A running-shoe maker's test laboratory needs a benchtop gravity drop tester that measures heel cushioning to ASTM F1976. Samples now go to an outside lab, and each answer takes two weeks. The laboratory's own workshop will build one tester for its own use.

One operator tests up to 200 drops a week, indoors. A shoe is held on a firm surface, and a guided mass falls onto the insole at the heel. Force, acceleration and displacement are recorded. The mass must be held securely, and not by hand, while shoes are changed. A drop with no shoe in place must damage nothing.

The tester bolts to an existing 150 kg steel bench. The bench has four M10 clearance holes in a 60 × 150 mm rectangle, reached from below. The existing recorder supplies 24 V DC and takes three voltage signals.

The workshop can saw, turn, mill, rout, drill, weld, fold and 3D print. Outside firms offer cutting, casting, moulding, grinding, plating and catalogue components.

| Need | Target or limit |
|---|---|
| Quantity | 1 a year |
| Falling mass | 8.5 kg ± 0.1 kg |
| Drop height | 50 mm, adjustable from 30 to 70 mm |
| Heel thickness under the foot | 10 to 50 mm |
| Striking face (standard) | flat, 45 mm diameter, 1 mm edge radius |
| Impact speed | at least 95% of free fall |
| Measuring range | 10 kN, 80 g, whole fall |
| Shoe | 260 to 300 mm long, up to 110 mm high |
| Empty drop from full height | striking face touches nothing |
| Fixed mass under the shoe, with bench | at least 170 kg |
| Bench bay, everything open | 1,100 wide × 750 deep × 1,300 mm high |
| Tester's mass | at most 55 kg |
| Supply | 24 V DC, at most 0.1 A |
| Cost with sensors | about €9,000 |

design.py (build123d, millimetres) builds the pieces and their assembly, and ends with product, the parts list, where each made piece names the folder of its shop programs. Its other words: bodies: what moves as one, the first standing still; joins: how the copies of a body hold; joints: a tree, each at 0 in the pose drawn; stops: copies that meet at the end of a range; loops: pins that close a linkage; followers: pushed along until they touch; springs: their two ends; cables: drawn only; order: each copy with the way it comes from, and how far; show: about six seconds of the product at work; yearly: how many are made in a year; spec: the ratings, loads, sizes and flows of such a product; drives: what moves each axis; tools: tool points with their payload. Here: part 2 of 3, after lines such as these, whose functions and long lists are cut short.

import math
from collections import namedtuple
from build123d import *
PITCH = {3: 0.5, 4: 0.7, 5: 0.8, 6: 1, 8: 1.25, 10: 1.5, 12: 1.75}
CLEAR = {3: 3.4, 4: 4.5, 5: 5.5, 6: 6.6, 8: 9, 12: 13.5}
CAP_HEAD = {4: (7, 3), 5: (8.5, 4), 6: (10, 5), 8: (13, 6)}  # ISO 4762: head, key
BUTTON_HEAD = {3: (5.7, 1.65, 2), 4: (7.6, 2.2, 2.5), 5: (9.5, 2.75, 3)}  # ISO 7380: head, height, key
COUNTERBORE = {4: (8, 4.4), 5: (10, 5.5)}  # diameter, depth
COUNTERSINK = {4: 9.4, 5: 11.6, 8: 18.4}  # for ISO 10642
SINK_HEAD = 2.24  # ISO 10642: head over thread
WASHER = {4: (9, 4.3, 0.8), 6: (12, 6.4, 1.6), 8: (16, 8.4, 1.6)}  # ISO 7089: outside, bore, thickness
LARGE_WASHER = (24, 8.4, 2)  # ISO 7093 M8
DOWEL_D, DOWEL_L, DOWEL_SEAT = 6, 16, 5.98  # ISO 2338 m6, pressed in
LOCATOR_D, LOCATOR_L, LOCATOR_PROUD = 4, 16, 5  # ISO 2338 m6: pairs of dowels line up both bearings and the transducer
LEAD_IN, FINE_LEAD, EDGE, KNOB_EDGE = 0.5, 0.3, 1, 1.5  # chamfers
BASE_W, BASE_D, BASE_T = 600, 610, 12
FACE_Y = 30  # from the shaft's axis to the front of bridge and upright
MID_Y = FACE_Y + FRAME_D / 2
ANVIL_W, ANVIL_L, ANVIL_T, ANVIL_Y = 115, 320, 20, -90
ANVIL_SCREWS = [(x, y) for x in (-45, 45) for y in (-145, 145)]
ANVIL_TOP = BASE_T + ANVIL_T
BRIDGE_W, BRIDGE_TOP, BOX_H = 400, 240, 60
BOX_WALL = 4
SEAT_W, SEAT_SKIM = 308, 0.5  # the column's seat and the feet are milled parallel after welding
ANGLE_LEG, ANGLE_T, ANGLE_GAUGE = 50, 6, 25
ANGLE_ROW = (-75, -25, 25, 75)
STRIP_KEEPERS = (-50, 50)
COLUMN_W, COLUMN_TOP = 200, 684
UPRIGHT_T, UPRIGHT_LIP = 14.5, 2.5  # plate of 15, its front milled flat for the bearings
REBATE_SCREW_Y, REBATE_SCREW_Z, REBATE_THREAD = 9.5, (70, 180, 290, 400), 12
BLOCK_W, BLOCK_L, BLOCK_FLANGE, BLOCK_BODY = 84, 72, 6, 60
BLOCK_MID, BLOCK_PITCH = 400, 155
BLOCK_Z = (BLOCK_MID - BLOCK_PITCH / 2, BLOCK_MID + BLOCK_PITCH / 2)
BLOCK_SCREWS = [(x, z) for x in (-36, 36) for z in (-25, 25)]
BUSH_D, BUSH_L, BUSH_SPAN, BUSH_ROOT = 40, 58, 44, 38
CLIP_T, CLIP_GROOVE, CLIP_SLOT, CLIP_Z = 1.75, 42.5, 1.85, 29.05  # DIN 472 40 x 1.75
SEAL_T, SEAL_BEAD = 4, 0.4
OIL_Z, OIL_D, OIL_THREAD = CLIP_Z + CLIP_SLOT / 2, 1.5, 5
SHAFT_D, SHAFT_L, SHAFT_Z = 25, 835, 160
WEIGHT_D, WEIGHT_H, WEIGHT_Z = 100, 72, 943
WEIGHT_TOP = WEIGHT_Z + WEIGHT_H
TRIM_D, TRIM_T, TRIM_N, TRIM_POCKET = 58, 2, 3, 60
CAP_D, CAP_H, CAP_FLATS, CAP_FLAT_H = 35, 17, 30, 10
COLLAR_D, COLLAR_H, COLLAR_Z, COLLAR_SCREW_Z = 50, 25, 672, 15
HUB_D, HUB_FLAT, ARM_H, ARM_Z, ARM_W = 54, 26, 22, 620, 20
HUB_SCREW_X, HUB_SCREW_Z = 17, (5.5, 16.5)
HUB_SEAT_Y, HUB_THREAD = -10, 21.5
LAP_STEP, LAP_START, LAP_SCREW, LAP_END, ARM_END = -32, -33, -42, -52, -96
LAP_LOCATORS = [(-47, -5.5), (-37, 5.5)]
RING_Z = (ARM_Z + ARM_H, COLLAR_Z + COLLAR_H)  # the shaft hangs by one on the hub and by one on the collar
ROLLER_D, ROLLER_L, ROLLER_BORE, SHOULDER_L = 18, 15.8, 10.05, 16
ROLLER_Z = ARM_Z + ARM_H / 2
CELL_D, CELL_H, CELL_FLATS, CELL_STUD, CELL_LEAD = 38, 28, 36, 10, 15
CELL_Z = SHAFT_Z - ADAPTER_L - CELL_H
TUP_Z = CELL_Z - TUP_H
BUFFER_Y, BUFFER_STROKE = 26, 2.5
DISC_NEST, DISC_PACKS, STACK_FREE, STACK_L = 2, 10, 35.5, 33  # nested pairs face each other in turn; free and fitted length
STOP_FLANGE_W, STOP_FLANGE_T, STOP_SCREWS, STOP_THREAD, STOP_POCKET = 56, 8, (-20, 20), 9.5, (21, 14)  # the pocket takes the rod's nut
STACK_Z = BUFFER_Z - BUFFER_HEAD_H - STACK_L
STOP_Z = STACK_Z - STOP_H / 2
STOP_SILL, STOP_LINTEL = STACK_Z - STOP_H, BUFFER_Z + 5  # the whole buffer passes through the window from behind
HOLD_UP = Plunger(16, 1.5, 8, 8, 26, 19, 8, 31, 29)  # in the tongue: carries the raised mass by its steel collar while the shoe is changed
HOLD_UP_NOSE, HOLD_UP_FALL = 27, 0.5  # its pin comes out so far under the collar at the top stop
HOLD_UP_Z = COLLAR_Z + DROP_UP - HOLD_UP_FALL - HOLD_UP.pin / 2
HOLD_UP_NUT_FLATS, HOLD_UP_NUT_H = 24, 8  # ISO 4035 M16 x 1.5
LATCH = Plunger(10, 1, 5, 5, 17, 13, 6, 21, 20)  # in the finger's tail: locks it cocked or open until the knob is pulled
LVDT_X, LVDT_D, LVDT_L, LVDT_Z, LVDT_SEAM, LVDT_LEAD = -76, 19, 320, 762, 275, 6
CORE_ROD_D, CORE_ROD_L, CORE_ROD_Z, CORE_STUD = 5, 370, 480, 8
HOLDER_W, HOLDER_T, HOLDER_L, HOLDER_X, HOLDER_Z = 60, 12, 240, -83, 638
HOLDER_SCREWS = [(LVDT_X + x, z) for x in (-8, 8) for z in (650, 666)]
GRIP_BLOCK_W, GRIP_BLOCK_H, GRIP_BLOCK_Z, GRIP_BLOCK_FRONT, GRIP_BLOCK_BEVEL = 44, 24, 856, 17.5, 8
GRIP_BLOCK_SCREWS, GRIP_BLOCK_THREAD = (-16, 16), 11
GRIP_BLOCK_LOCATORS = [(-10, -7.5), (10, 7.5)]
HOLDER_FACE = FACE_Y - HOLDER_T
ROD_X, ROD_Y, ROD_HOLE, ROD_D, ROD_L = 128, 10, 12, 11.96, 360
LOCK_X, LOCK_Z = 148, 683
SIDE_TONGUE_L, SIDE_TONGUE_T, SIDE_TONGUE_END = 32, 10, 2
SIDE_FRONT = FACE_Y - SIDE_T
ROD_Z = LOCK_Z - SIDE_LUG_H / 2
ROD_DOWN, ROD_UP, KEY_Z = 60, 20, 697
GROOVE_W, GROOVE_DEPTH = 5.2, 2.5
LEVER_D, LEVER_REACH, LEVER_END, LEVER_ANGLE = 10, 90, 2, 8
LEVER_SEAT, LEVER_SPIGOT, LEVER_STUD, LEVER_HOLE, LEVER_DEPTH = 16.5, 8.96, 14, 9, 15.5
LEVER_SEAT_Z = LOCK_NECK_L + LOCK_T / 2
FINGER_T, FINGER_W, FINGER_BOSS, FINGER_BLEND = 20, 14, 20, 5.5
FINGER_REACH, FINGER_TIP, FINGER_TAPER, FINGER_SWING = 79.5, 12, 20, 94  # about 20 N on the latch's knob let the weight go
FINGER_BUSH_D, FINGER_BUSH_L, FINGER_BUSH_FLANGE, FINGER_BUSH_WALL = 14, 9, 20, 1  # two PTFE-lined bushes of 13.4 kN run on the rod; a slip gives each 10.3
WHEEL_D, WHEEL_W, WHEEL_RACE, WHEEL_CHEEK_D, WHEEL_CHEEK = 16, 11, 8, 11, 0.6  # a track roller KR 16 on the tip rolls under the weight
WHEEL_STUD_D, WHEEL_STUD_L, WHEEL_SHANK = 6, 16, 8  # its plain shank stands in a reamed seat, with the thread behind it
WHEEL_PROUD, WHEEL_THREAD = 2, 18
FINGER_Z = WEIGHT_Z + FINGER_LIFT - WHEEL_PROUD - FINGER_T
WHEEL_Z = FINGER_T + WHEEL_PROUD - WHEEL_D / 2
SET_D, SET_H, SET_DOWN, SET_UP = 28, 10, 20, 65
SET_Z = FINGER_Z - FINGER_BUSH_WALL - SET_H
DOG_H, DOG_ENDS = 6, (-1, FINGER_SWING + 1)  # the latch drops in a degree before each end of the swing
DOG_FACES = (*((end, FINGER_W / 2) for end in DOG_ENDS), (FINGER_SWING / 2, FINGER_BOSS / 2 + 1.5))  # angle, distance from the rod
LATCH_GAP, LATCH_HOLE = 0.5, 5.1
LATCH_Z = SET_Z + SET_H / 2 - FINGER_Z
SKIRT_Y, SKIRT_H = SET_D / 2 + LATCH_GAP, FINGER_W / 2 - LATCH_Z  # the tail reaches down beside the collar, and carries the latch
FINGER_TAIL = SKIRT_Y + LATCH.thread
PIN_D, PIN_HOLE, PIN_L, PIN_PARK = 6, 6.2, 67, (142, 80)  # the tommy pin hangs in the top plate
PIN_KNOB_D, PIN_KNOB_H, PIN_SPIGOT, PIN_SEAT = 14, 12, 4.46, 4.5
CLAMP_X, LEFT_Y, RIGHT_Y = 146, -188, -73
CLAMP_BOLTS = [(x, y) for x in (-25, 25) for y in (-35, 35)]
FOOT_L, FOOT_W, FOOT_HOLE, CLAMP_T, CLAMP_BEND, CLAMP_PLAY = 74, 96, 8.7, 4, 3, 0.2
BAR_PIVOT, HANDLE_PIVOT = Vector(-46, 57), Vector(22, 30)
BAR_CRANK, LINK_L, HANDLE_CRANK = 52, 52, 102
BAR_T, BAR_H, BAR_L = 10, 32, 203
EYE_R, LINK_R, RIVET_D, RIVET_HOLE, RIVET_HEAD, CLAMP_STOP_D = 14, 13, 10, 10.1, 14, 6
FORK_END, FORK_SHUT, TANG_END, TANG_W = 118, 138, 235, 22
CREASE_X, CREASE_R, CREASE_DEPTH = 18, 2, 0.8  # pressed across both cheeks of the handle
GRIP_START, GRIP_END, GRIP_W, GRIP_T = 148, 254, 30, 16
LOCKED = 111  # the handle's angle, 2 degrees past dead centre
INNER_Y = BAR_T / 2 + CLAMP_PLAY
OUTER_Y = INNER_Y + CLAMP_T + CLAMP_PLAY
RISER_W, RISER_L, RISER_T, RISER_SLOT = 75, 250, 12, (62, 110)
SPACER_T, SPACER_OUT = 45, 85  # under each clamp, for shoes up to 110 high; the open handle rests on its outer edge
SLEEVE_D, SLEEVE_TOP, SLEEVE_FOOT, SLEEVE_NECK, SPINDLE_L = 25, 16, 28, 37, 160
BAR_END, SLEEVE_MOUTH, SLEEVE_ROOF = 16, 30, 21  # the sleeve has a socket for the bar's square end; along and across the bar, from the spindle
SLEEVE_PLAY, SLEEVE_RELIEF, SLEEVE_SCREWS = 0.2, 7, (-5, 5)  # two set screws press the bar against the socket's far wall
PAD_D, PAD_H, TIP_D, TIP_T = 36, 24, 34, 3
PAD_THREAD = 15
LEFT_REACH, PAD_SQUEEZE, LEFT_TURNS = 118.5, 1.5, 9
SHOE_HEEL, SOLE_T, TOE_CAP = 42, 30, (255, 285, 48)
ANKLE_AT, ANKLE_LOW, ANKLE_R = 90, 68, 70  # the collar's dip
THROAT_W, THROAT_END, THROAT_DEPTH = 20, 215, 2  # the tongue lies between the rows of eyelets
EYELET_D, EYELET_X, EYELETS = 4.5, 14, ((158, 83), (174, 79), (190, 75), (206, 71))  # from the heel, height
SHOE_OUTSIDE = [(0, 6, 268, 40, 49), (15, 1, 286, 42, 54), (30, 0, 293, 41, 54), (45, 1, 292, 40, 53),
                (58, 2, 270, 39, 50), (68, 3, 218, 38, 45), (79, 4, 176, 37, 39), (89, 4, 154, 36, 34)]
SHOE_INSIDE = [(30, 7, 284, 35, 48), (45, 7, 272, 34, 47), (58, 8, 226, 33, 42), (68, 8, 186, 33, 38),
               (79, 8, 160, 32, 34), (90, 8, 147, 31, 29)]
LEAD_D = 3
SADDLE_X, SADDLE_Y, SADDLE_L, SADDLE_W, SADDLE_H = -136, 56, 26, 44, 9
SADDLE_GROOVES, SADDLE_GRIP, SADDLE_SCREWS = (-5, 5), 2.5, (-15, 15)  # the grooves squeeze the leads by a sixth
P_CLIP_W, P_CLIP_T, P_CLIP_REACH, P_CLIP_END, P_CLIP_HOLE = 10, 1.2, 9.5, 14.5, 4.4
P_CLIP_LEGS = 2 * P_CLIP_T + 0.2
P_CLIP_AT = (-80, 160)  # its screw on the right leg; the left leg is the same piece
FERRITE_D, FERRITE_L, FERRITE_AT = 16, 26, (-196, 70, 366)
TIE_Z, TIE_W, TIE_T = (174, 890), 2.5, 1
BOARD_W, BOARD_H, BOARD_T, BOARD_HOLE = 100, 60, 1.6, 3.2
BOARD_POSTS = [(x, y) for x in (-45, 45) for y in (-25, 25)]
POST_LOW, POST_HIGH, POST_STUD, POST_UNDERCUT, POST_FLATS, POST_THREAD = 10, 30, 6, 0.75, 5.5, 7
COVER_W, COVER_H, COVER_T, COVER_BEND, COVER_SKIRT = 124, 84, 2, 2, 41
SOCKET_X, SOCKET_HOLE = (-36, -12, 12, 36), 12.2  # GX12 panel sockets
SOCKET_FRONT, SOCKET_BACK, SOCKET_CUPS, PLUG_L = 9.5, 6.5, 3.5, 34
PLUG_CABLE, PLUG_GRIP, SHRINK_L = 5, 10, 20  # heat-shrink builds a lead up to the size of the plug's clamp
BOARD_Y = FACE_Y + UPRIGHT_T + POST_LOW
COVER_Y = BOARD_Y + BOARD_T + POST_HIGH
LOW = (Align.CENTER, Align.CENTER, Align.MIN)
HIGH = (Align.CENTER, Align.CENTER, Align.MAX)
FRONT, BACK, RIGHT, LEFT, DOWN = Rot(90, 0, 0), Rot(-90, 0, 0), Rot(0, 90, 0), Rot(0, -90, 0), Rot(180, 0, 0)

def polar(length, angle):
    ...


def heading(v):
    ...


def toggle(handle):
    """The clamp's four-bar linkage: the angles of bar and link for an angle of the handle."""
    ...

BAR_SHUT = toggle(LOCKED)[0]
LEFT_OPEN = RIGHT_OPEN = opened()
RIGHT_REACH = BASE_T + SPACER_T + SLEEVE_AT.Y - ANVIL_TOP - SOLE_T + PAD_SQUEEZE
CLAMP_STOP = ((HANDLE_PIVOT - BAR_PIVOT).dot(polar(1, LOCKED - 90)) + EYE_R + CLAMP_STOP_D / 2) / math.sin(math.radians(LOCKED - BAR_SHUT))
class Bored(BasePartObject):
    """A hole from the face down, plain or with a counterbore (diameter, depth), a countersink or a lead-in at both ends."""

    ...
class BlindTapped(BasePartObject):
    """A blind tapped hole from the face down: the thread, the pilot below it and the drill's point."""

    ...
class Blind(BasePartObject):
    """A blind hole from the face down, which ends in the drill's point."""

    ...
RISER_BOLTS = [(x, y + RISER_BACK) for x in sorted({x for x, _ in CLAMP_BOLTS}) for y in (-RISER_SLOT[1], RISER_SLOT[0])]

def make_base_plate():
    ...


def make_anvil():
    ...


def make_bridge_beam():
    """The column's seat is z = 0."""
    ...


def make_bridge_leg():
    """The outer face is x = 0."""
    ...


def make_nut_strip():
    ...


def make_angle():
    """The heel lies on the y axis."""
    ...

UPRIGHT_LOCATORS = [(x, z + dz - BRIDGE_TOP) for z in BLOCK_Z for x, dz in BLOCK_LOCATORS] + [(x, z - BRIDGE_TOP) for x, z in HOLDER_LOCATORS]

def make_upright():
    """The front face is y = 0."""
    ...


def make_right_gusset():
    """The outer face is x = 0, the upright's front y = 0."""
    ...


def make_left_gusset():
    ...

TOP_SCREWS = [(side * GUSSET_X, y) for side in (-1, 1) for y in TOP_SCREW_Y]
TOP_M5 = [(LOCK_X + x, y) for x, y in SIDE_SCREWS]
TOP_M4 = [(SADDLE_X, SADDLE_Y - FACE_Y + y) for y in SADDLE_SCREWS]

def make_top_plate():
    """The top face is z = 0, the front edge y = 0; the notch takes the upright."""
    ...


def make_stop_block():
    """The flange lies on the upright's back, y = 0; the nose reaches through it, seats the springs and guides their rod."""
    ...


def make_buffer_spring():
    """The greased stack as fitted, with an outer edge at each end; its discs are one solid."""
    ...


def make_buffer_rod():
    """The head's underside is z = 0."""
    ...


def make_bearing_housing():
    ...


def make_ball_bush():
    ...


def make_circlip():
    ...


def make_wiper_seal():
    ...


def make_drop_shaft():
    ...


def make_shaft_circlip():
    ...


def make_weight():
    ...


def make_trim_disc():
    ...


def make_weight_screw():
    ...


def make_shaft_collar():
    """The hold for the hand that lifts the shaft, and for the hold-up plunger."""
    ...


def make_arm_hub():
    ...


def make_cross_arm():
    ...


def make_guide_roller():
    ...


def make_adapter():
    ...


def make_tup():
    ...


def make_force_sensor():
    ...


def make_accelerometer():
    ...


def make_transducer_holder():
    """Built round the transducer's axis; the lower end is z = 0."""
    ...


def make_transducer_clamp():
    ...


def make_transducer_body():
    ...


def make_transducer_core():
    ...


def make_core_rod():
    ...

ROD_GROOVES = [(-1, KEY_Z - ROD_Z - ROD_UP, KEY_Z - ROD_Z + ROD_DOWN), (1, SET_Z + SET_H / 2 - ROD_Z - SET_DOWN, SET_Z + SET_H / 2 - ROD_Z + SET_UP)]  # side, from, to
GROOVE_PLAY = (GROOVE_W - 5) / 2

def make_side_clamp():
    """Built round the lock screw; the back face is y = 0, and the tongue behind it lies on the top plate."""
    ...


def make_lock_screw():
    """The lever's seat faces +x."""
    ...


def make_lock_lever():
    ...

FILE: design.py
def make_side_rod():
    """A screw's tip stands in each groove, for clocking and as end stop: the key screw runs free, the finger screw presses on the floor."""
    with BuildPart() as rod:
        Cylinder(ROD_D / 2, ROD_L, align=LOW)
        chamfer(rod.edges().filter_by(GeomType.CIRCLE), EDGE)
        for side, low, high in ROD_GROOVES:
            with BuildSketch(Plane.XZ.offset(-side * (ROD_HOLE / 2 - GROOVE_DEPTH))):
                with Locations((0, (low + high) / 2)):
                    SlotCenterToCenter(high - low - 2 * GROOVE_PLAY, GROOVE_W, rotation=90)
            extrude(amount=-side * GROOVE_DEPTH, mode=Mode.SUBTRACT)
    return rod.part


def make_finger_collar():
    """A dog stands on its top: the finger's blade meets one flank, and its tail the other. Just before each, the latch drops into a hole."""
    with BuildPart() as collar:
        Cylinder(SET_D / 2, SET_H + DOG_H, align=LOW)
        chamfer(collar.edges().filter_by(GeomType.CIRCLE), LEAD_IN)
        with Locations([Rot(0, 0, angle) * Pos(distance, 0, SET_H) for angle, distance in DOG_FACES]):
            Box(SET_D, SET_D, DOG_H, align=(Align.MAX, Align.CENTER, Align.MIN), mode=Mode.SUBTRACT)
        with Locations(DOWN):
            Bored(ROD_HOLE, SET_H, countersink=ROD_HOLE + 2 * FINE_LEAD)
        with Locations(Pos(0, SET_D / 2, SET_H / 2) * BACK):
            Bored(5, SET_D / 2)
        with Locations([Rot(0, 0, angle) * Pos(0, -SET_D / 2, SET_H / 2) * FRONT for angle in (0, FINGER_SWING)]):
            Blind(LATCH_HOLE, LATCH.travel)
    return collar.part


def finger_outline():
    with BuildSketch() as outline:
        half, tip = FINGER_W / 2, FINGER_TIP / 2
        Polygon((half, -FINGER_TAIL), (half, FINGER_TAPER), (tip, FINGER_REACH), (-tip, FINGER_REACH), (-half, FINGER_TAPER), (-half, -FINGER_TAIL), align=None)
        Circle(FINGER_BOSS / 2)
        fillet(outline.vertices().filter_by(lambda v: 1 < abs(v.Y) < FINGER_BOSS / 2), FINGER_BLEND)
    return outline.sketch


def make_release_finger():
    """The blade points along +y; the hand pulls the latch in the tail and swings it, well clear of the weight."""
    with BuildPart() as finger:
        extrude(finger_outline(), amount=FINGER_T)
        with Locations((0, -SKIRT_Y)):
            Box(FINGER_W, LATCH.thread, SKIRT_H, align=(Align.CENTER, Align.MAX, Align.MAX))
        with Locations(Pos(0, FINGER_REACH, WHEEL_Z) * BACK):
            BlindTapped(WHEEL_STUD_D, WHEEL_THREAD)
        with Locations((0, 0, FINGER_T)):
            Bored(FINGER_BUSH_D, FINGER_T, lead_in=FINGER_BUSH_WALL)
        with Locations(Pos(0, -FINGER_TAIL, LATCH_Z) * FRONT):
            Bored(LATCH.d, LATCH.thread)
    return finger.part


def make_finger_bush():
    """Rolled strip; the flange's underside is z = 0, and the joint lies at -y."""
    with BuildPart() as bush:
        Cylinder(FINGER_BUSH_D / 2, FINGER_BUSH_L - FINGER_BUSH_WALL, align=HIGH)
        chamfer(bush.edges().sort_by(Axis.Z)[0], FINE_LEAD)
        Cylinder(FINGER_BUSH_FLANGE / 2, FINGER_BUSH_WALL, align=LOW)
        Hole(ROD_HOLE / 2)
        fillet(bush.edges().filter_by(GeomType.CIRCLE).group_by(Axis.Z)[-1].sort_by(SortBy.RADIUS)[0], 0.9 * FINGER_BUSH_WALL)
        Box(0.2, FINGER_BUSH_FLANGE, 2 * FINGER_BUSH_L, align=(Align.CENTER, Align.MAX, Align.CENTER), mode=Mode.SUBTRACT)
    return bush.part


def make_wheel_stud():
    """The face that bears on the finger is z = 0."""
    length = WHEEL_W + 2 * WHEEL_CHEEK
    with BuildPart() as stud:
        Cylinder(WHEEL_STUD_D / 2, WHEEL_STUD_L, align=HIGH)
        chamfer(stud.edges().sort_by(Axis.Z)[0], 0.6)
        Cylinder(WHEEL_RACE / 2, length, align=LOW)
        with Locations((0, 0, 0), (0, 0, length - WHEEL_CHEEK)):
            Cylinder(WHEEL_CHEEK_D / 2, WHEEL_CHEEK, align=LOW)
        with Locations((0, 0, length)):
            Socket(3, 3)
    return stud.part


def make_wheel_outer_ring():
    """With its needles."""
    with BuildPart() as ring:
        Cylinder(WHEEL_D / 2, WHEEL_W, align=LOW)
        chamfer(ring.edges().filter_by(GeomType.CIRCLE), FINE_LEAD)
        Hole(WHEEL_RACE / 2 + 0.03)
    return ring.part


def make_plunger_body(size):
    """The hexagon's underside is z = 0."""
    with BuildPart() as body:
        Cylinder(size.d / 2, size.thread, align=HIGH)
        chamfer(body.edges().sort_by(Axis.Z)[0], 0.6 * size.pitch)
        with BuildSketch():
            RegularPolygon(size.flats / 2, 6, major_radius=False)
        extrude(amount=size.hexagon)
        Hole(size.pin / 2 + 0.03)
    return body.part


def make_plunger_pin(size):
    """With its knob, as it stands in the body when the pin is out."""
    low, r, h = size.hexagon + 0.3, size.knob / 2, size.knob_h
    with BuildPart() as pin:
        with Locations((0, 0, low)):
            Cylinder(size.pin / 2, low + size.thread + size.travel, align=HIGH)
        chamfer(pin.edges().sort_by(Axis.Z)[0], 0.08 * size.pin)
        with BuildSketch(Plane.XZ):
            with BuildLine():
                neck = Spline((0.62 * r, low), (0.94 * r, low + 0.55 * h), tangents=((-0.1, 1), (1, 0.9)))
                rim = ThreePointArc(neck @ 1, (r, low + 0.65 * h), (0.93 * r, low + 0.76 * h))
                crown = Spline(rim @ 1, (0, low + h), tangents=((-0.6, 0.5), (-1, 0)))
                Polyline(crown @ 1, (0, low), neck @ 0)
            make_face()
        revolve(axis=Axis.Z)
    return pin.part


def make_hold_up_nut():
    with BuildPart() as nut:
        Cylinder(0.6 * HOLD_UP_NUT_FLATS, HOLD_UP_NUT_H, align=LOW)
        chamfer(nut.edges().filter_by(GeomType.CIRCLE), 0.1 * HOLD_UP_NUT_FLATS)
        with BuildSketch():
            RegularPolygon(HOLD_UP_NUT_FLATS / 2, 6, major_radius=False)
            Circle(HOLD_UP.d / 2, mode=Mode.SUBTRACT)
        extrude(amount=HOLD_UP_NUT_H, mode=Mode.INTERSECT)
    return nut.part


def make_tommy_pin():
    with BuildPart() as pin:
        Cylinder(PIN_D / 2, PIN_L, align=HIGH)
        chamfer(pin.edges().sort_by(Axis.Z)[0], EDGE)
        Cylinder(PIN_SPIGOT / 2, PIN_KNOB_H, align=LOW)
        chamfer(pin.edges().group_by(Axis.Z)[-1], LEAD_IN)
    return pin.part


def make_pin_knob():
    with BuildPart() as knob:
        Cylinder(PIN_KNOB_D / 2, PIN_KNOB_H, align=LOW)
        chamfer(knob.edges().filter_by(GeomType.CIRCLE), EDGE)
        with Locations((0, 0, PIN_KNOB_H)):
            Bored(PIN_SEAT, PIN_KNOB_H, lead_in=FINE_LEAD)
    return knob.part


# ---------------------------------------------------------------- toggle clamps

def make_clamp_block():
    with BuildPart() as block:
        Box(RISER_W, RISER_L, RISER_T, align=LOW)
        with Locations([(x, y, RISER_T) for x, y in CLAMP_BOLTS]):
            Bored(8, RISER_T)
        with BuildSketch():
            with Locations([(x, math.copysign(sum(RISER_SLOT) / 2, y)) for x, y in RISER_BOLTS]):
                SlotCenterToCenter(RISER_SLOT[1] - RISER_SLOT[0], CLEAR[8], rotation=90)
        extrude(amount=RISER_T, mode=Mode.SUBTRACT)
    return block.part


def make_clamp_spacer():
    """It reaches out behind the clamp's foot, where the open handle rests."""
    with BuildPart() as spacer:
        with Locations((-SPACER_OUT, 0)):
            Box(SPACER_OUT + FOOT_L / 2, FOOT_W, SPACER_T, align=(Align.MIN, Align.CENTER, Align.MIN))
        with Locations([(x, y, SPACER_T) for x, y in CLAMP_BOLTS]):
            Bored(CLEAR[8], SPACER_T)
    return spacer.part


def make_clamp_bracket():
    """The cheek and foot on the +y side."""
    with BuildPart() as bracket:
        with BuildSketch(Plane.YZ) as section:
            with Locations((INNER_Y, 0)):
                Rectangle(FOOT_W / 2 - INNER_Y, CLAMP_T, align=Align.MIN)
                Rectangle(CLAMP_T, BAR_PIVOT.Y + 2 * EYE_R, align=Align.MIN)
            fillet(section.vertices().sort_by_distance((INNER_Y + CLAMP_T, CLAMP_T))[0], CLAMP_BEND)
            fillet(section.vertices().sort_by_distance((INNER_Y, 0))[0], CLAMP_BEND + CLAMP_T)
        extrude(amount=FOOT_L, both=True)
        with BuildSketch(Plane.XZ) as cheek:
            with Locations(BAR_PIVOT, HANDLE_PIVOT):
                Circle(EYE_R)
            Rectangle(FOOT_L, CLAMP_BEND + CLAMP_T, align=(Align.CENTER, Align.MIN))
            ridge = polar(EYE_R, heading(BAR_PIVOT - HANDLE_PIVOT) - 90)
            heel = Vector(-FOOT_L / 2, CLAMP_BEND + CLAMP_T)
            to_heel = heel - BAR_PIVOT
            tangent = polar(EYE_R, heading(to_heel) - math.degrees(math.acos(EYE_R / to_heel.length)))
            Polygon(heel, (-heel.X, heel.Y), HANDLE_PIVOT + Vector(EYE_R, 0), HANDLE_PIVOT + ridge, BAR_PIVOT + ridge, BAR_PIVOT + tangent, align=None)
            with Locations(BAR_PIVOT, HANDLE_PIVOT):
                Circle(RIVET_D / 2, mode=Mode.SUBTRACT)
        extrude(amount=-FOOT_W, mode=Mode.INTERSECT)
        fillet(bracket.edges().filter_by(Axis.Z).group_by(Axis.Y)[-1], 8)
        with Locations([(x, y, CLAMP_T) for x, y in CLAMP_BOLTS if y > 0]):
            Bored(FOOT_HOLE, CLAMP_T)
    return bracket.part


def make_clamp_counter_bracket():
    with BuildPart() as bracket:
        mirror(make_clamp_bracket(), about=Plane.XZ)
    return bracket.part


def make_clamp_handle():
    """Built along +x from its pivot: a fork that closes to a tang."""
    with BuildPart() as handle:
        with BuildSketch():
            Polygon((-EYE_R, OUTER_Y), (FORK_END, OUTER_Y), (FORK_SHUT, 0), (TANG_END, 0), (TANG_END, CLAMP_T), (FORK_SHUT + 2, CLAMP_T),
                    (FORK_END + 2, OUTER_Y + CLAMP_T), (-EYE_R, OUTER_Y + CLAMP_T), align=None)
            mirror(about=Plane.XZ)
        extrude(amount=EYE_R + 1, both=True)
        with BuildSketch(Plane.XZ):
            Circle(EYE_R)
            Rectangle(FORK_SHUT + 4, 2 * EYE_R, align=(Align.MIN, Align.CENTER))
            Rectangle(TANG_END, TANG_W, align=(Align.MIN, Align.CENTER))
            with Locations((0, 0), (HANDLE_CRANK, 0)):
                Circle(RIVET_HOLE / 2, mode=Mode.SUBTRACT)
        extrude(amount=2 * OUTER_Y, both=True, mode=Mode.INTERSECT)
        with Locations([(CREASE_X, side * (OUTER_Y + CLAMP_T + CREASE_R - CREASE_DEPTH)) for side in (-1, 1)]):
            Cylinder(CREASE_R, 2 * EYE_R, mode=Mode.SUBTRACT)
    return handle.part


def make_clamp_grip():
    with BuildPart() as grip:
        with BuildSketch(Plane.XZ):
            with Locations((GRIP_START, 0)):
                Rectangle(GRIP_END - GRIP_W / 2 - GRIP_START, GRIP_W, align=(Align.MIN, Align.CENTER))
            with Locations((GRIP_END - GRIP_W / 2, 0)):
                Circle(GRIP_W / 2)
        extrude(amount=GRIP_T / 2, both=True)
        fillet(grip.edges().filter_by(lambda e: abs(e.center().Y) > GRIP_T / 2 - 0.1 and e.center().X > GRIP_START + 1), GRIP_T / 2 - 2)
        Box(TANG_END, 2 * CLAMP_T, TANG_W, align=(Align.MIN, Align.CENTER, Align.CENTER), mode=Mode.SUBTRACT)
    return grip.part


def make_clamp_link():
    with BuildPart() as link:
        with BuildSketch(Plane.XZ):
            with Locations((LINK_L / 2, 0)):
                SlotCenterToCenter(LINK_L, 2 * LINK_R)
            with Locations((0, 0), (LINK_L, 0)):
                Circle(RIVET_D / 2, mode=Mode.SUBTRACT)
        extrude(amount=CLAMP_T / 2, both=True)
    return link.part


def make_clamp_bar():
    """Built along +x from its pivot, with the square end that it is sold with."""
    with BuildPart() as bar:
        with BuildSketch(Plane.XZ):
            Circle(BAR_H / 2)
            Rectangle(BAR_L - BAR_END, BAR_H, align=(Align.MIN, Align.CENTER))
            with Locations((0, 0), (BAR_CRANK, 0)):
                Circle(RIVET_HOLE / 2, mode=Mode.SUBTRACT)
        extrude(amount=BAR_T / 2, both=True)
        with Locations(Pos(CLAMP_STOP, 0) * FRONT):  # the handle meets this pin past dead centre
            Cylinder(CLAMP_STOP_D / 2, 2 * (OUTER_Y + CLAMP_T))
    return bar.part


def make_flush_rivet():
    with BuildPart() as rivet:
        Cylinder(RIVET_D / 2, 2 * (INNER_Y + CLAMP_T))
        with Locations(Pos(0, 0, INNER_Y + CLAMP_T), Pos(0, 0, -INNER_Y - CLAMP_T) * DOWN):
            Bored(5, 3, countersink=8)
    return rivet.part


def make_headed_rivet():
    half = OUTER_Y + CLAMP_T + CLAMP_PLAY
    with BuildPart() as rivet:
        Cylinder(RIVET_D / 2, 2 * half)
        with Locations(Pos(0, 0, half), Pos(0, 0, -half) * DOWN):
            Cone(RIVET_HEAD / 2, RIVET_HEAD / 2 - 1.5, 1.5, align=LOW)
        with Locations(Pos(0, 0, half + 1.5), Pos(0, 0, -half - 1.5) * DOWN):
            Bored(5, 3, countersink=8)
    return rivet.part


ON_BAR = Rot(0, -BAR_SHUT, 0)  # the bar's axes in the sleeve, which stands upright when the clamp is shut
SLEEVE_SCREW_X = -(BAR_END + SLEEVE_MOUTH) / 2


def sleeve_outline():
    with BuildSketch() as outline:
        Circle(SLEEVE_D / 2)
        Rectangle(SLEEVE_NECK, SLEEVE_D, align=(Align.MAX, Align.CENTER))
    return outline.sketch


def sleeve_socket():
    """Looking along the bar; the cutter's reliefs free its corners."""
    across = BAR_H + SLEEVE_PLAY
    with BuildSketch() as socket:
        with Locations((0, SLEEVE_PLAY / 2)):
            Rectangle(across, BAR_T + SLEEVE_PLAY)
            with GridLocations(across - SLEEVE_RELIEF, BAR_T + SLEEVE_PLAY, 2, 2):
                Circle(SLEEVE_RELIEF / 2)
    return socket.sketch


def make_spindle_sleeve():
    """The spindle's axis is z, and the bar's middle line passes through the origin."""
    with BuildPart() as sleeve:
        extrude(Pos(0, 0, SLEEVE_TOP) * sleeve_outline(), amount=-SLEEVE_TOP - SLEEVE_FOOT)
        with Locations(ON_BAR * Pos(-SLEEVE_MOUTH, 0) * LEFT, ON_BAR * Pos(0, 0, SLEEVE_ROOF)):
            Box(4 * SLEEVE_D, 2 * SLEEVE_D, SLEEVE_D, align=LOW, mode=Mode.SUBTRACT)
        extrude(ON_BAR * Pos(-BAR_END, 0) * LEFT * sleeve_socket(), amount=SLEEVE_MOUTH - BAR_END, mode=Mode.SUBTRACT)
        Hole(12 / 2)
        with Locations(Pos(SLEEVE_D / 2, 0) * RIGHT):  # for the screw that locks the spindle
            Bored(6, SLEEVE_D / 2)
        with Locations([ON_BAR * Pos(SLEEVE_SCREW_X, SLEEVE_D / 2, z) * BACK for z in SLEEVE_SCREWS]):
            Bored(6, SLEEVE_D / 2)
    return sleeve.part


def make_clamp_pad():
    with BuildPart() as pad:
        Cylinder(PAD_D / 2, PAD_H, align=LOW)
        chamfer(pad.edges().filter_by(GeomType.CIRCLE), EDGE)
        Hole(12 / 2)
    return pad.part


def make_pad_tip():
    with BuildPart() as tip:
        Cylinder(TIP_D / 2, TIP_T, align=LOW)
    return tip.part


# ---------------------------------------------------------------- shoe

def shoe_last(outlines):
    """A solid through level outlines; the toe points along -y."""
    with BuildPart() as last:
        for z, back, front, heel, ball in outlines:
            length = front - back
            half = [(0.72 * heel, back + 0.3 * heel), (heel, back + 1.2 * heel), ((heel + ball) / 2, back + 0.48 * length),
                    (ball, front - 1.5 * ball), (0.7 * ball, front - 0.35 * ball)]
            with BuildSketch(Plane.XY.offset(z)):
                with BuildLine():
                    Spline((0, -back), *[(x, -y) for x, y in half], (0, -front), *[(-x, -y) for x, y in half[::-1]], periodic=True)
                make_face()
        loft()
    return last.part


def sole_side():
    """The sole seen from the side, with its cap over the toe."""
    start, end, height = TOE_CAP
    with BuildSketch(Plane.YZ) as side:
        Polygon((10, -1), (10, SOLE_T), (-start, SOLE_T), (-end, height), (-end - 20, height), (-end - 20, -1), align=None)
    return side.sketch


def make_shoe_sole():
    with BuildPart() as sole:
        add(shoe_last(SHOE_OUTSIDE))
        extrude(sole_side(), amount=ANVIL_W, both=True, mode=Mode.INTERSECT)
    return sole.part


def shoe_throat():
    """What lies over the tongue."""
    with BuildPart() as throat:
        with BuildSketch(Plane.XY.offset(TOE_CAP[2])):
            with Locations((0, -(ANKLE_AT + THROAT_END) / 2)):
                SlotOverall(THROAT_END - ANKLE_AT, THROAT_W, rotation=90)
        extrude(amount=ANKLE_R)
        add(shoe_last([(z - THROAT_DEPTH, *outline) for z, *outline in SHOE_OUTSIDE]), mode=Mode.SUBTRACT)
    return throat.part


def make_shoe_upper():
    with BuildPart() as upper:
        add(shoe_last(SHOE_OUTSIDE))
        add(shoe_last([(SOLE_T - 2, *SHOE_INSIDE[0][1:]), *SHOE_INSIDE[1:]]), mode=Mode.SUBTRACT)
        extrude(sole_side(), amount=ANVIL_W, both=True, mode=Mode.SUBTRACT)
        with Locations(Pos(0, -ANKLE_AT, ANKLE_LOW + ANKLE_R) * RIGHT):
            Cylinder(ANKLE_R, ANVIL_W, mode=Mode.SUBTRACT)
        add(shoe_throat(), mode=Mode.SUBTRACT)
        with Locations([(side * EYELET_X, -y, TOE_CAP[2]) for side in (-1, 1) for y, _ in EYELETS]):
            Cylinder(EYELET_D / 2, ANKLE_R, align=LOW, mode=Mode.SUBTRACT)
    return upper.part


# ---------------------------------------------------------------- leads and conditioner

def make_cable_saddle():
    with BuildPart() as saddle:
        with BuildSketch():
            RectangleRounded(SADDLE_L, SADDLE_W, 4)
        extrude(amount=SADDLE_H)
        with BuildSketch(Plane.YZ):
            with Locations([(y, 0) for y in SADDLE_GROOVES]):
                SlotOverall(2 * SADDLE_GRIP, LEAD_D, rotation=90)
        extrude(amount=SADDLE_L, both=True, mode=Mode.SUBTRACT)
        with Locations([(0, y, SADDLE_H) for y in SADDLE_SCREWS]):
            Bored(CLEAR[4], SADDLE_H, counterbore=COUNTERBORE[4])
    return saddle.part


def make_conditioner_board():
    with BuildPart() as board:
        with BuildSketch():
            Rectangle(BOARD_W, BOARD_H)
            with Locations(BOARD_POSTS):
                Circle(BOARD_HOLE / 2, mode=Mode.SUBTRACT)
        extrude(amount=BOARD_T)
    return board.part


def make_conditioner_cover():
    """The inside of its face is z = 0, and the four sides hang down."""
    outer = COVER_BEND + COVER_T
    with BuildPart() as cover:
        for plane, width, length in ((Plane.XZ, COVER_W, COVER_H), (Plane.YZ, COVER_H, COVER_W)):
            with BuildSketch(plane) as channel:
                with Locations((0, COVER_T)):
                    Rectangle(width, COVER_SKIRT + COVER_T, align=(Align.CENTER, Align.MAX))
                fillet(channel.vertices().group_by(Axis.Y)[-1], outer)
                RectangleRounded(width - 2 * COVER_T, 2 * COVER_SKIRT, COVER_BEND, align=(Align.CENTER, Align.MAX), mode=Mode.SUBTRACT)
            extrude(amount=length / 2 - outer, both=True)
        with Locations(BOARD_POSTS):
            Hole(CLEAR[3] / 2, 2 * COVER_T)
        with Locations([(x, 0) for x in SOCKET_X]):
            Hole(SOCKET_HOLE / 2, 2 * COVER_T)
    return cover.part


def make_standoff(length):
    with BuildPart() as post:
        Cylinder(0.59 * POST_FLATS, length, align=LOW)
        chamfer(post.edges().filter_by(GeomType.CIRCLE), 0.08 * POST_FLATS)
        with BuildSketch():
            RegularPolygon(POST_FLATS / 2, 6, major_radius=False, rotation=30)
        extrude(amount=length, mode=Mode.INTERSECT)
        with Locations((0, 0, length)):
            Bored(3, POST_STUD)
        Cylinder(3 / 2 - 0.65 * PITCH[3], POST_UNDERCUT, align=HIGH)
        with Locations((0, 0, -POST_UNDERCUT)):
            Cylinder(3 / 2, POST_STUD - POST_UNDERCUT, align=HIGH)
        chamfer(post.edges().group_by(Axis.Z)[0], 0.6 * PITCH[3])
    return post.part


def make_socket(pins):
    """GX12 panel socket; the panel's back lies on z = 0."""
    with BuildPart() as socket:
        with Locations((0, 0, -SOCKET_BACK)):
            Cylinder(12 / 2, SOCKET_BACK + SOCKET_FRONT, align=LOW)
        Cylinder(15 / 2, 2, align=HIGH)
        with Locations((0, 0, SOCKET_FRONT)):
            Bored(9.6, SOCKET_FRONT - 1)
        with Locations((0, 4.8, 1)):
            Box(2.2, 1.2, SOCKET_FRONT, align=LOW, mode=Mode.SUBTRACT)
        with Locations((0, 0, -SOCKET_BACK - SOCKET_CUPS)), PolarLocations(2.7, pins, start_angle=90 + 180 / pins):
            Cylinder(0.5, SOCKET_CUPS + SOCKET_BACK + SOCKET_FRONT - 2, align=LOW)
    return socket.part


def make_socket_nut():
    with BuildPart() as nut:
        with BuildSketch():
            RegularPolygon(14 / 2, 6, major_radius=False)
            Circle(12 / 2, mode=Mode.SUBTRACT)
        extrude(amount=2)
    return nut.part


def make_plug():
    """GX12 cable plug with its key, screwed ring and cable clamp; the front end is z = 0."""
    stop = SOCKET_FRONT - 1
    with BuildPart() as plug:
        with BuildSketch(Plane.XZ):
            Polygon((0, 0), (4.65, 0), (4.65, stop), (6, stop), (6, 3.5), (7.5, 3.5), (7.5, 12), (6.5, 12), (6.5, PLUG_L - 11), (4.5, PLUG_L - 8), (4.5, PLUG_L), (0, PLUG_L), align=None)
        revolve(axis=Axis.Z)
        with Locations((0, 4.45)):
            Box(1.8, 0.9, stop, align=LOW)
        with Locations((0, 0, PLUG_L - 3.5)):
            Box(13, 5, 5)
        with PolarLocations(2.7, 4, start_angle=45):
            Cylinder(0.53, stop, align=LOW, mode=Mode.SUBTRACT)
        with Locations((0, 0, PLUG_L)):
            Bored(PLUG_CABLE, PLUG_GRIP)
    return plug.part


def make_shrink_sleeve():
    with BuildPart() as sleeve:
        Cylinder(PLUG_CABLE / 2, SHRINK_L, align=LOW)
        Hole(LEAD_D / 2)
    return sleeve.part


def make_p_clip():
    """Drawn closed; the screw's axis is z, and the lead runs along y on the -x side."""
    outer = LEAD_D / 2 + P_CLIP_T
    with BuildPart() as clip:
        with BuildSketch(Plane.XZ):
            with Locations((-P_CLIP_REACH, 0)):
                Rectangle(P_CLIP_END, P_CLIP_LEGS, align=Align.MIN)
            with Locations((-P_CLIP_REACH, outer)):
                Circle(outer)
                Circle(LEAD_D / 2, mode=Mode.SUBTRACT)
            with Locations((-P_CLIP_REACH, P_CLIP_T)):
                Rectangle(P_CLIP_END, P_CLIP_LEGS - 2 * P_CLIP_T, align=Align.MIN, mode=Mode.SUBTRACT)
        extrude(amount=P_CLIP_W / 2, both=True)
        fillet(clip.edges().filter_by(Axis.Z).group_by(Axis.X)[-1], 0.4 * P_CLIP_W)
        Hole(P_CLIP_HOLE / 2)
    return clip.part


def make_ferrite():
    with BuildPart() as ferrite:
        Cylinder(FERRITE_D / 2, FERRITE_L)
        fillet(ferrite.edges().filter_by(GeomType.CIRCLE), 4)
        Hole(LEAD_D / 2 + 0.1)
    return ferrite.part


def make_cable_tie():
    """Drawn tight round the shaft and a lead on its -y side."""
    lead = (0, -(SHAFT_D + LEAD_D) / 2)
    with BuildPart() as tie:
        with BuildSketch():
            for grow, mode in ((TIE_T, Mode.ADD), (0, Mode.SUBTRACT)):
                big, small = SHAFT_D / 2 + grow, LEAD_D / 2 + grow
                touch = polar(1, -math.degrees(math.asin((big - small) / -lead[1])))
                Circle(big, mode=mode)
                with Locations(lead):
                    Circle(small, mode=mode)
                Polygon((-big * touch.X, big * touch.Y), (-small * touch.X, lead[1] + small * touch.Y), (small * touch.X, lead[1] + small * touch.Y),
                        (big * touch.X, big * touch.Y), align=None, mode=mode)
        extrude(amount=TIE_W / 2, both=True)
        with Locations((0, SHAFT_D / 2 + TIE_T / 2)):
            Box(5, 3.6, 4.7, align=(Align.CENTER, Align.MIN, Align.CENTER))
    return tie.part


# ---------------------------------------------------------------- standard fasteners

class Socket(BasePartObject):
    """A hexagon socket from the face down."""

    def __init__(self, key, depth):
        corners = [polar(key / math.sqrt(3), 60 * k) for k in range(6)]
        super().__init__(Solid.extrude(Face(Wire.make_polygon(corners)), (0, 0, -depth)), mode=Mode.SUBTRACT)


def make_cap_screw(d, length):
    head, key = CAP_HEAD[d]
    with BuildPart() as screw:
        Cylinder(head / 2, d, align=LOW)
        Cylinder(d / 2, length, align=HIGH)
        chamfer(screw.edges().group_by(Axis.Z)[0] + screw.edges().group_by(Axis.Z)[-1], d / 10)
        with Locations((0, 0, d)):
            Socket(key, 0.55 * d)
    return screw.part


def make_button_screw(d, length):
    head, height, key = BUTTON_HEAD[d]
    with BuildPart() as screw:
        with BuildSketch(Plane.XZ):
            with BuildLine():
                Polyline((0.4 * d, height), (0, height), (0, -length), (0.4 * d, -length), (d / 2, d / 10 - length), (d / 2, 0), (head / 2, 0), (head / 2, 0.15 * height))
                RadiusArc((0.4 * d, height), (head / 2, 0.15 * height), 0.6 * head)
            make_face()
        revolve(axis=Axis.Z)
        with Locations((0, 0, height)):
            Socket(key, 0.7 * height)
    return screw.part


def make_countersunk_screw(d, length):
    rim = SINK_HEAD * d / 2
    with BuildPart() as screw:
        Cone(d / 2, rim, rim - d / 2, align=HIGH)
        Cylinder(d / 2, length, align=HIGH)
        chamfer(screw.edges().sort_by(Axis.Z)[0], d / 10)
        Socket(0.6 * d, 0.4 * d)
    return screw.part

def make_set_screw(d, length):
    with BuildPart() as screw:
        Cylinder(d / 2, length, align=HIGH)
        chamfer(screw.edges().sort_by(Axis.Z)[0], d / 10)
        Socket(d / 2, d / 2)
    return screw.part


def make_hex_bolt(length):
    """ISO 4017 M8."""
    with BuildPart() as bolt:
        with BuildSketch():
            RegularPolygon(13 / 2, 6, major_radius=False)
        extrude(amount=5.3)
        Cone(13 / 2 + 5.3 * math.sqrt(3), 13 / 2, 5.3, align=LOW, mode=Mode.INTERSECT)
        Cylinder(8 / 2, length, align=HIGH)
        chamfer(bolt.edges().sort_by(Axis.Z)[0], 0.6)
    return bolt.part


def make_lock_nut():
    """ISO 7040 M8."""
    with BuildPart() as nut:
        Cylinder(15 / 2, 6.8, align=LOW)
        chamfer(nut.edges().filter_by(GeomType.CIRCLE), 0.8)
        with BuildSketch():
            RegularPolygon(13 / 2, 6, major_radius=False)
        extrude(amount=6.8, mode=Mode.INTERSECT)
        Cylinder(12.2 / 2, 9.2, align=LOW)
        fillet(nut.edges().sort_by(Axis.Z)[-1], 0.9)
        Hole(8 / 2)
    return nut.part


def make_washer(outside, bore, thickness):
    with BuildPart() as washer:
        Cylinder(outside / 2, thickness, align=LOW)
        Hole(bore / 2)
    return washer.part


def make_dowel(d, length):
    with BuildPart() as dowel:
        Cylinder(d / 2, length, align=LOW)
        chamfer(dowel.edges().filter_by(GeomType.CIRCLE), d / 10)
    return dowel.part


def make_spindle():
    with BuildPart() as spindle:
        Cylinder(12 / 2, SPINDLE_L, align=HIGH)
        chamfer(spindle.edges().filter_by(GeomType.CIRCLE), 0.6)
    return spindle.part


def make_tipped_screw(length, tip_d, tip_l):
    """M6 set screw with a soft tip, whose end is z = 0."""
    with BuildPart() as screw:
        with Locations((0, 0, length)):
            Cylinder(6 / 2, length - tip_l, align=HIGH)
            chamfer(screw.edges().filter_by(GeomType.CIRCLE), 0.6)
            Socket(3, length / 3)
        Cylinder(tip_d / 2, tip_l, align=LOW)
    return screw.part


def make_shoulder_screw():
    """ISO 7379, 10 x 16, M8; the shoulder's end is z = 0."""
    with BuildPart() as screw:
        with Locations((0, 0, SHOULDER_L)):
            Cylinder(16 / 2, 7, align=LOW)
        Cylinder(10 / 2, SHOULDER_L, align=LOW)
        Cylinder(6.25 / 2, 13, align=HIGH)
        with Locations((0, 0, -13)):
            Cylinder(8 / 2, 10.2, align=LOW)
        chamfer(screw.edges().group_by(Axis.Z)[0] + screw.edges().group_by(Axis.Z)[-1], 0.7)
        with Locations((0, 0, SHOULDER_L + 7)):
            Socket(5, 4.2)
    return screw.part


# ---------------------------------------------------------------- places

SIDES = [Rot(0, 0, 180), Rot(0, 0, 0)]  # left, right
FRAME = Pos(0, MID_Y)
LEGS = [FRAME * side * Pos(BRIDGE_W / 2, 0, BASE_T) for side in SIDES]
SEATS = [FRAME * side * Pos(COLUMN_W / 2, 0, BRIDGE_TOP) for side in SIDES]
WALLS = [leg * Pos(0, 0, ANGLE_GAUGE) * RIGHT for leg in LEGS] + [seat * Pos(ANGLE_GAUGE, 0) for seat in SEATS]  # outside the nut strips
WALL_T = [BOX_WALL] * 2 + [BOX_WALL - SEAT_SKIM] * 2
SLOT_SEATS = [place * Pos(ANGLE_GAUGE, y, ANGLE_T) for place in LEGS + SEATS for y in ANGLE_ROW]
STOP = Pos(0, FACE_Y + UPRIGHT_T, STOP_Z)
BUFFER_NUT_SEAT = Pos(0, BUFFER_Y, STOP_SILL + STOP_POCKET[1]) * DOWN
HOLD_UP_AT = Pos(0, HOLD_UP_NOSE + HOLD_UP.thread, HOLD_UP_Z) * BACK
FINGER = Pos(ROD_X, ROD_Y, FINGER_Z)
WHEEL = FINGER * Pos(0, FINGER_REACH, WHEEL_Z) * BACK
LATCH_AT = FINGER * Pos(0, -FINGER_TAIL, LATCH_Z) * FRONT
BLOCKS = [Pos(0, 0, z) for z in BLOCK_Z]
TOP = Pos(0, FACE_Y, COLUMN_TOP)
LOCK = Pos(LOCK_X, SIDE_FRONT, LOCK_Z) * FRONT * Rot(0, 0, 180 - LEVER_ANGLE)
RISER = Pos(-CLAMP_X, LEFT_Y, BASE_T)
SPACERS = [RISER * Pos(0, 0, RISER_T), Pos(CLAMP_X, RIGHT_Y, BASE_T) * Rot(0, 0, 180)]
CLAMPS = [place * Pos(0, 0, SPACER_T) for place in SPACERS]
HANDLE_ANGLES = [LEFT_OPEN, LOCKED]
BOARD = Pos(0, BOARD_Y, BLOCK_MID) * BACK
COVER = Pos(0, COVER_Y, BLOCK_MID) * BACK
SHOE = Pos(0, SHOE_HEEL, ANVIL_TOP)
P_CLIP = LEGS[1] * Pos(0, *P_CLIP_AT) * RIGHT


def sunk(d):
    """A countersunk head lies a little under the face."""
    return Pos(0, 0, (SINK_HEAD * d - COUNTERSINK[d]) / 2)


def swung(pivot, angle):
    return Pos(pivot.X, 0, pivot.Y) * Rot(0, -angle, 0)


HANDLES = [clamp * swung(HANDLE_PIVOT, angle) for clamp, angle in zip(CLAMPS, HANDLE_ANGLES)]
BARS = [clamp * swung(BAR_PIVOT, toggle(angle)[0]) for clamp, angle in zip(CLAMPS, HANDLE_ANGLES)]
LINKS = [clamp * swung(BAR_PIVOT + polar(BAR_CRANK, toggle(angle)[0]), toggle(angle)[1]) for clamp, angle in zip(CLAMPS, HANDLE_ANGLES)]
SLEEVES = [bar * Pos(BAR_L, 0) * Rot(0, BAR_SHUT, 0) for bar in BARS]
TIPS = [sleeve * Pos(0, 0, -reach) for sleeve, reach in zip(SLEEVES, (LEFT_REACH, RIGHT_REACH))]
BOLT_SEATS = [clamp * Pos(x, y, CLAMP_T) for clamp in CLAMPS for x, y in CLAMP_BOLTS]
RISER_SEATS = [RISER * Pos(x, y, RISER_T) for x, y in RISER_BOLTS]

if __name__ == "__main__":
    leg, strip, angle, dowel = make_bridge_leg(), make_nut_strip(), make_angle(), make_dowel(DOWEL_D, DOWEL_L)
    housing, bush, circlip, seal = make_bearing_housing(), make_ball_bush(), make_circlip(), make_wiper_seal()
    bracket, counter_bracket, handle, grip = make_clamp_bracket(), make_clamp_counter_bracket(), make_clamp_handle(), make_clamp_grip()
    link, bar, flush_rivet, headed_rivet = make_clamp_link(), make_clamp_bar(), make_flush_rivet(), make_headed_rivet()
    sleeve, spindle, pad, tip = make_spindle_sleeve(), make_spindle(), make_clamp_pad(), make_pad_tip()
    disc, tie, washer, plug, socket, socket_nut = make_trim_disc(), make_cable_tie(), make_washer(*WASHER[8]), make_plug(), make_socket(4), make_socket_nut()
    low_post, high_post, shrink, brass_tipped = make_standoff(POST_LOW), make_standoff(POST_HIGH), make_shrink_sleeve(), make_tipped_screw(6, 2.9, 1.4)
    locator, shaft_circlip, spacer = make_dowel(LOCATOR_D, LOCATOR_L), make_shaft_circlip(), make_clamp_spacer()
    slot_washer, large_washer, finger_bush, sleeve_screw = make_washer(*WASHER[6]), make_washer(*LARGE_WASHER), make_finger_bush(), make_set_screw(6, 8)
    m4x12, m4x20, m5x16, m5x20 = (make_cap_screw(*size) for size in ((4, 12), (4, 20), (5, 16), (5, 20)))
    m6x16, m6x18, m6x20, m6x25 = (make_cap_screw(6, length) for length in (16, 18, 20, 25))
    sunk_m4, sunk_m5, sunk_m8 = (make_countersunk_screw(*size) for size in ((4, 12), (5, 20), (8, 30)))
    button_m3, button_m5 = make_button_screw(3, 6), make_button_screw(5, 25)
    bolt_60, bolt_25, oil_plug, collar_screw = make_hex_bolt(60), make_hex_bolt(25), make_button_screw(3, 4), make_set_screw(8, 16)

    assembly = Compound(children=[
        Pos(0, 0, 0) * make_base_plate(),  # Base plate-1
        Pos(0, ANVIL_Y, BASE_T) * make_anvil(),  # Anvil-1
        *[Pos(x, ANVIL_Y + y, ANVIL_TOP) * sunk(8) * sunk_m8 for x, y in ANVIL_SCREWS],  # Anvil screw
        FRAME * Pos(0, 0, BRIDGE_TOP) * make_bridge_beam(),  # Bridge beam-1
        *[place * leg for place in LEGS],  # Bridge leg
        *[wall * Pos(0, 0, -t) * strip for wall, t in zip(WALLS, WALL_T)],  # Nut strip
        *[wall * Pos(0, y) * sunk(4) * sunk_m4 for wall in WALLS for y in STRIP_KEEPERS],  # Strip screw
        *[place * angle for place in LEGS + SEATS],  # Angle
        *[place * Pos(ANGLE_GAUGE, 0, ANGLE_T - DOWEL_L) * dowel for place in LEGS + SEATS],  # Frame dowel
        *[seat * slot_washer for seat in SLOT_SEATS],  # Slot washer
        *[seat * Pos(0, 0, WASHER[6][2]) * m6x18 for seat in SLOT_SEATS[:8]],  # Foot screw
        *[place * Pos(ANGLE_T, y, ANGLE_GAUGE) * RIGHT * m6x20 for place in LEGS for y in ANGLE_ROW],  # Leg screw
        *[seat * Pos(0, 0, WASHER[6][2]) * m6x25 for seat in SLOT_SEATS[8:]],  # Seat screw
        *[place * Pos(ANGLE_T, y, ANGLE_GAUGE) * RIGHT * m6x16 for place in SEATS for y in ANGLE_ROW],  # Gusset screw
        Pos(0, FACE_Y, BRIDGE_TOP) * make_upright(),  # Upright-1
        *[Pos(x, FACE_Y - LOCATOR_PROUD, BRIDGE_TOP + z) * BACK * locator for x, z in UPRIGHT_LOCATORS],  # Upright dowel
        Pos(-COLUMN_W / 2, FACE_Y, BRIDGE_TOP) * make_left_gusset(),  # Left gusset-1
        Pos(COLUMN_W / 2, FACE_Y, BRIDGE_TOP) * make_right_gusset(),  # Right gusset-1
        *[Pos(side * COLUMN_W / 2, FACE_Y + REBATE_SCREW_Y, BRIDGE_TOP + z) * out * sunk(5) * sunk_m5
          for side, out in ((-1, LEFT), (1, RIGHT)) for z in REBATE_SCREW_Z],  # Rebate screw
        TOP * make_top_plate(),  # Top plate-1
        *[TOP * Pos(x, y, -COUNTERBORE[5][1]) * m5x16 for x, y in TOP_SCREWS],  # Top screw
        STOP * make_stop_block(),  # Stop block-1
        *[STOP * Pos(x, STOP_FLANGE_T) * BACK * m5x16 for x in STOP_SCREWS],  # Stop screw
        Pos(0, BUFFER_Y, STACK_Z) * make_buffer_spring(),  # Buffer spring-1
        Pos(0, BUFFER_Y, STACK_Z + STACK_L) * make_buffer_rod(),  # Buffer rod-1
        BUFFER_NUT_SEAT * washer,  # Buffer washer-1
        BUFFER_NUT_SEAT * Pos(0, 0, WASHER[8][2]) * make_lock_nut(),  # Buffer nut-1
        HOLD_UP_AT * make_plunger_body(HOLD_UP),  # Hold-up plunger-1
        HOLD_UP_AT * Pos(0, 0, HOLD_UP.travel) * make_plunger_pin(HOLD_UP),  # Hold-up pin-1
        Pos(0, FACE_Y + UPRIGHT_T, HOLD_UP_Z) * BACK * make_hold_up_nut(),  # Hold-up nut-1
        Pos(*PIN_PARK, COLUMN_TOP) * make_tommy_pin(),  # Tommy pin-1
        Pos(*PIN_PARK, COLUMN_TOP) * make_pin_knob(),  # Pin knob-1

        *[block * housing for block in BLOCKS],  # Bearing housing
        *[block * Pos(0, 0, -BUSH_L / 2) * bush for block in BLOCKS],  # Ball bush
        *[block * Rot(0, 0, 90) * end * Pos(0, 0, CLIP_Z) * circlip for block in BLOCKS for end in (DOWN, Pos())],  # Circlip
        *[block * end * Pos(0, 0, BLOCK_L / 2 - SEAL_T - LEAD_IN) * seal for block in BLOCKS for end in (DOWN, Pos())],  # Wiper seal
        *[block * Pos(BLOCK_BODY / 2, 0, OIL_Z) * RIGHT * oil_plug for block in BLOCKS],  # Oil plug
        *[block * Pos(x, FACE_Y - BLOCK_FLANGE, z) * FRONT * m5x20 for block in BLOCKS for x, z in BLOCK_SCREWS],  # Housing screw

        Pos(0, 0, SHAFT_Z) * make_drop_shaft(),  # Drop shaft-1
        Pos(0, 0, WEIGHT_Z) * make_weight(),  # Weight-1
        *[Pos(0, 0, WEIGHT_TOP - k * TRIM_T) * disc for k in range(TRIM_N, 0, -1)],  # Trim disc
        Pos(0, 0, WEIGHT_TOP) * make_weight_screw(),  # Weight screw-1
        Pos(0, 0, WEIGHT_TOP + CAP_H) * make_accelerometer(),  # Accelerometer-1
        Pos(0, 0, COLLAR_Z) * make_shaft_collar(),  # Shaft collar-1
        *[side * Pos(SHAFT_D / 2 + 16, 0, COLLAR_Z + COLLAR_SCREW_Z) * RIGHT * collar_screw for side in SIDES],  # Collar screw
        Pos(0, 0, ARM_Z) * make_arm_hub(),  # Arm hub-1
        *[Pos(0, 0, z) * shaft_circlip for z in RING_Z],  # Shaft circlip
        *[Pos(HUB_SCREW_X, HUB_SEAT_Y, ARM_Z + z) * FRONT * m4x20 for z in HUB_SCREW_Z],  # Hub screw
        Pos(0, HUB_FLAT + (SHOULDER_L - ROLLER_L) / 2, ROLLER_Z) * BACK * make_guide_roller(),  # Guide roller-1
        Pos(0, HUB_FLAT, ROLLER_Z) * BACK * make_shoulder_screw(),  # Roller screw-1
        Pos(0, 0, ARM_Z) * make_cross_arm(),  # Cross arm-1
        *[Pos(x, y, ROLLER_Z + LOCATOR_PROUD) * DOWN * locator for x, y in LAP_LOCATORS],  # Lap dowel
        Pos(LAP_SCREW, 0, ARM_Z + ARM_H) * m5x20,  # Lap screw-1
        Pos(LVDT_X, 0, CORE_ROD_Z) * make_core_rod(),  # Core rod-1
        Pos(LVDT_X, -CORE_ROD_D / 2 - 8, ROLLER_Z) * FRONT * make_set_screw(4, 8),  # Core rod screw-1
        Pos(LVDT_X, 0, CORE_ROD_Z + CORE_ROD_L) * make_transducer_core(),  # Transducer core-1
        Pos(0, 0, CELL_Z + CELL_H) * make_adapter(),  # Adapter-1
        Pos(0, 0, CELL_Z) * make_force_sensor(),  # Force sensor-1
        Pos(0, 0, TUP_Z) * make_tup(),  # Tup-1
        *[Pos(0, 0, z) * tie for z in TIE_Z],  # Cable tie

        Pos(LVDT_X, 0, HOLDER_Z) * make_transducer_holder(),  # Transducer holder-1
        *[Pos(x, HOLDER_FACE, z) * FRONT * button_m5 for x, z in HOLDER_SCREWS],  # Holder screw
        Pos(LVDT_X, 0, GRIP_BLOCK_Z) * make_transducer_clamp(),  # Transducer clamp-1
        *[Pos(LVDT_X + x, HOLDER_FACE - LOCATOR_PROUD, GRIP_BLOCK_Z + z) * BACK * locator for x, z in GRIP_BLOCK_LOCATORS],  # Holder dowel
        *[Pos(LVDT_X + x, FACE_Y - COUNTERBORE[5][1], GRIP_BLOCK_Z) * BACK * m5x16 for x in GRIP_BLOCK_SCREWS],  # Transducer clamp screw
        Pos(LVDT_X, 0, LVDT_Z) * make_transducer_body(),  # Transducer body-1
        Pos(LVDT_X, 0.02 - LVDT_D / 2, GRIP_BLOCK_Z) * FRONT * make_tipped_screw(8, 3, 1.6),  # Transducer set screw-1

        Pos(LOCK_X, FACE_Y, LOCK_Z) * make_side_clamp(),  # Side clamp-1
        *[TOP * Pos(x, y, SIDE_TONGUE_T) * m5x20 for x, y in TOP_M5],  # Side clamp screw
        LOCK * make_lock_screw(),  # Lock screw-1
        LOCK * Pos(LEVER_SEAT, 0, LEVER_SEAT_Z) * RIGHT * make_lock_lever(),  # Lock lever-1
        Pos(ROD_X, ROD_Y, ROD_Z) * make_side_rod(),  # Side rod-1
        Pos(ROD_X, SIDE_FRONT, KEY_Z) * FRONT * make_button_screw(5, 10),  # Key screw-1
        Pos(ROD_X, ROD_Y, SET_Z) * make_finger_collar(),  # Finger collar-1
        Pos(ROD_X, ROD_Y + ROD_HOLE / 2 - GROOVE_DEPTH + 12, SET_Z + SET_H / 2) * BACK * make_cap_screw(5, 12),  # Finger screw-1
        FINGER * make_release_finger(),  # Release finger-1
        *[FINGER * end * Rot(0, 0, 90) * finger_bush for end in (DOWN, Pos(0, 0, FINGER_T))],  # Finger bush
        WHEEL * make_wheel_stud(),  # Wheel stud-1
        WHEEL * Pos(0, 0, WHEEL_CHEEK) * make_wheel_outer_ring(),  # Wheel outer ring-1
        LATCH_AT * make_plunger_body(LATCH),  # Latch body-1
        LATCH_AT * make_plunger_pin(LATCH),  # Latch pin-1

        RISER * make_clamp_block(),  # Clamp block-1
        *[place * spacer for place in SPACERS],  # Clamp spacer
        *[clamp * bracket for clamp in CLAMPS],  # Clamp bracket
        *[clamp * counter_bracket for clamp in CLAMPS],  # Clamp counter bracket
        *[place * handle for place in HANDLES],  # Clamp handle
        *[place * grip for place in HANDLES],  # Clamp grip
        *[place * bar for place in BARS],  # Clamp bar
        *[place * Pos(0, side * (INNER_Y + CLAMP_T / 2)) * link for place in LINKS for side in (-1, 1)],  # Clamp link
        *[place * Pos(x, 0) * FRONT * flush_rivet for place in BARS for x in (0, BAR_CRANK)],  # Flush rivet
        *[place * Pos(x, 0) * FRONT * headed_rivet for place in HANDLES for x in (0, HANDLE_CRANK)],  # Headed rivet
        *[place * sleeve for place in SLEEVES],  # Spindle sleeve
        *[place * ON_BAR * Pos(SLEEVE_SCREW_X, BAR_T / 2 + 8, z) * BACK * sleeve_screw for place in SLEEVES for z in SLEEVE_SCREWS],  # Sleeve screw
        *[place * Pos(12 / 2, 0) * RIGHT * brass_tipped for place in SLEEVES],  # Spindle lock screw
        *[place * Pos(0, 0, TIP_T + PAD_H - PAD_THREAD + SPINDLE_L) * spindle for place in TIPS],  # Spindle
        *[place * Pos(0, 0, TIP_T) * pad for place in TIPS],  # Clamp pad
        *[place * tip for place in TIPS],  # Pad tip
        *[seat * washer for seat in BOLT_SEATS],  # Washer
        *[seat * Pos(0, 0, WASHER[8][2]) * bolt_60 for seat in BOLT_SEATS],  # Clamp bolt
        *[seat * large_washer for seat in RISER_SEATS],  # Block washer
        *[seat * Pos(0, 0, LARGE_WASHER[2]) * bolt_25 for seat in RISER_SEATS],  # Block bolt

        SHOE * make_shoe_sole(),  # Shoe sole-1
        SHOE * make_shoe_upper(),  # Shoe upper-1

        Pos(SADDLE_X, SADDLE_Y, COLUMN_TOP) * make_cable_saddle(),  # Cable saddle-1
        *[TOP * Pos(x, y, SADDLE_H - COUNTERBORE[4][1]) * m4x12 for x, y in TOP_M4],  # Saddle screw
        Pos(FERRITE_AT) * make_ferrite(),  # Ferrite-1
        P_CLIP * make_p_clip(),  # P-clip-1
        P_CLIP * Pos(0, 0, P_CLIP_LEGS) * make_washer(*WASHER[4]),  # Clip washer-1
        P_CLIP * Pos(0, 0, P_CLIP_LEGS + WASHER[4][2]) * make_button_screw(4, 8),  # Clip screw-1
        *[BOARD * Pos(x, y, -POST_LOW) * low_post for x, y in BOARD_POSTS],  # Board standoff
        BOARD * make_conditioner_board(),  # Conditioner board-1
        *[BOARD * Pos(x, y, BOARD_T) * high_post for x, y in BOARD_POSTS],  # Cover standoff
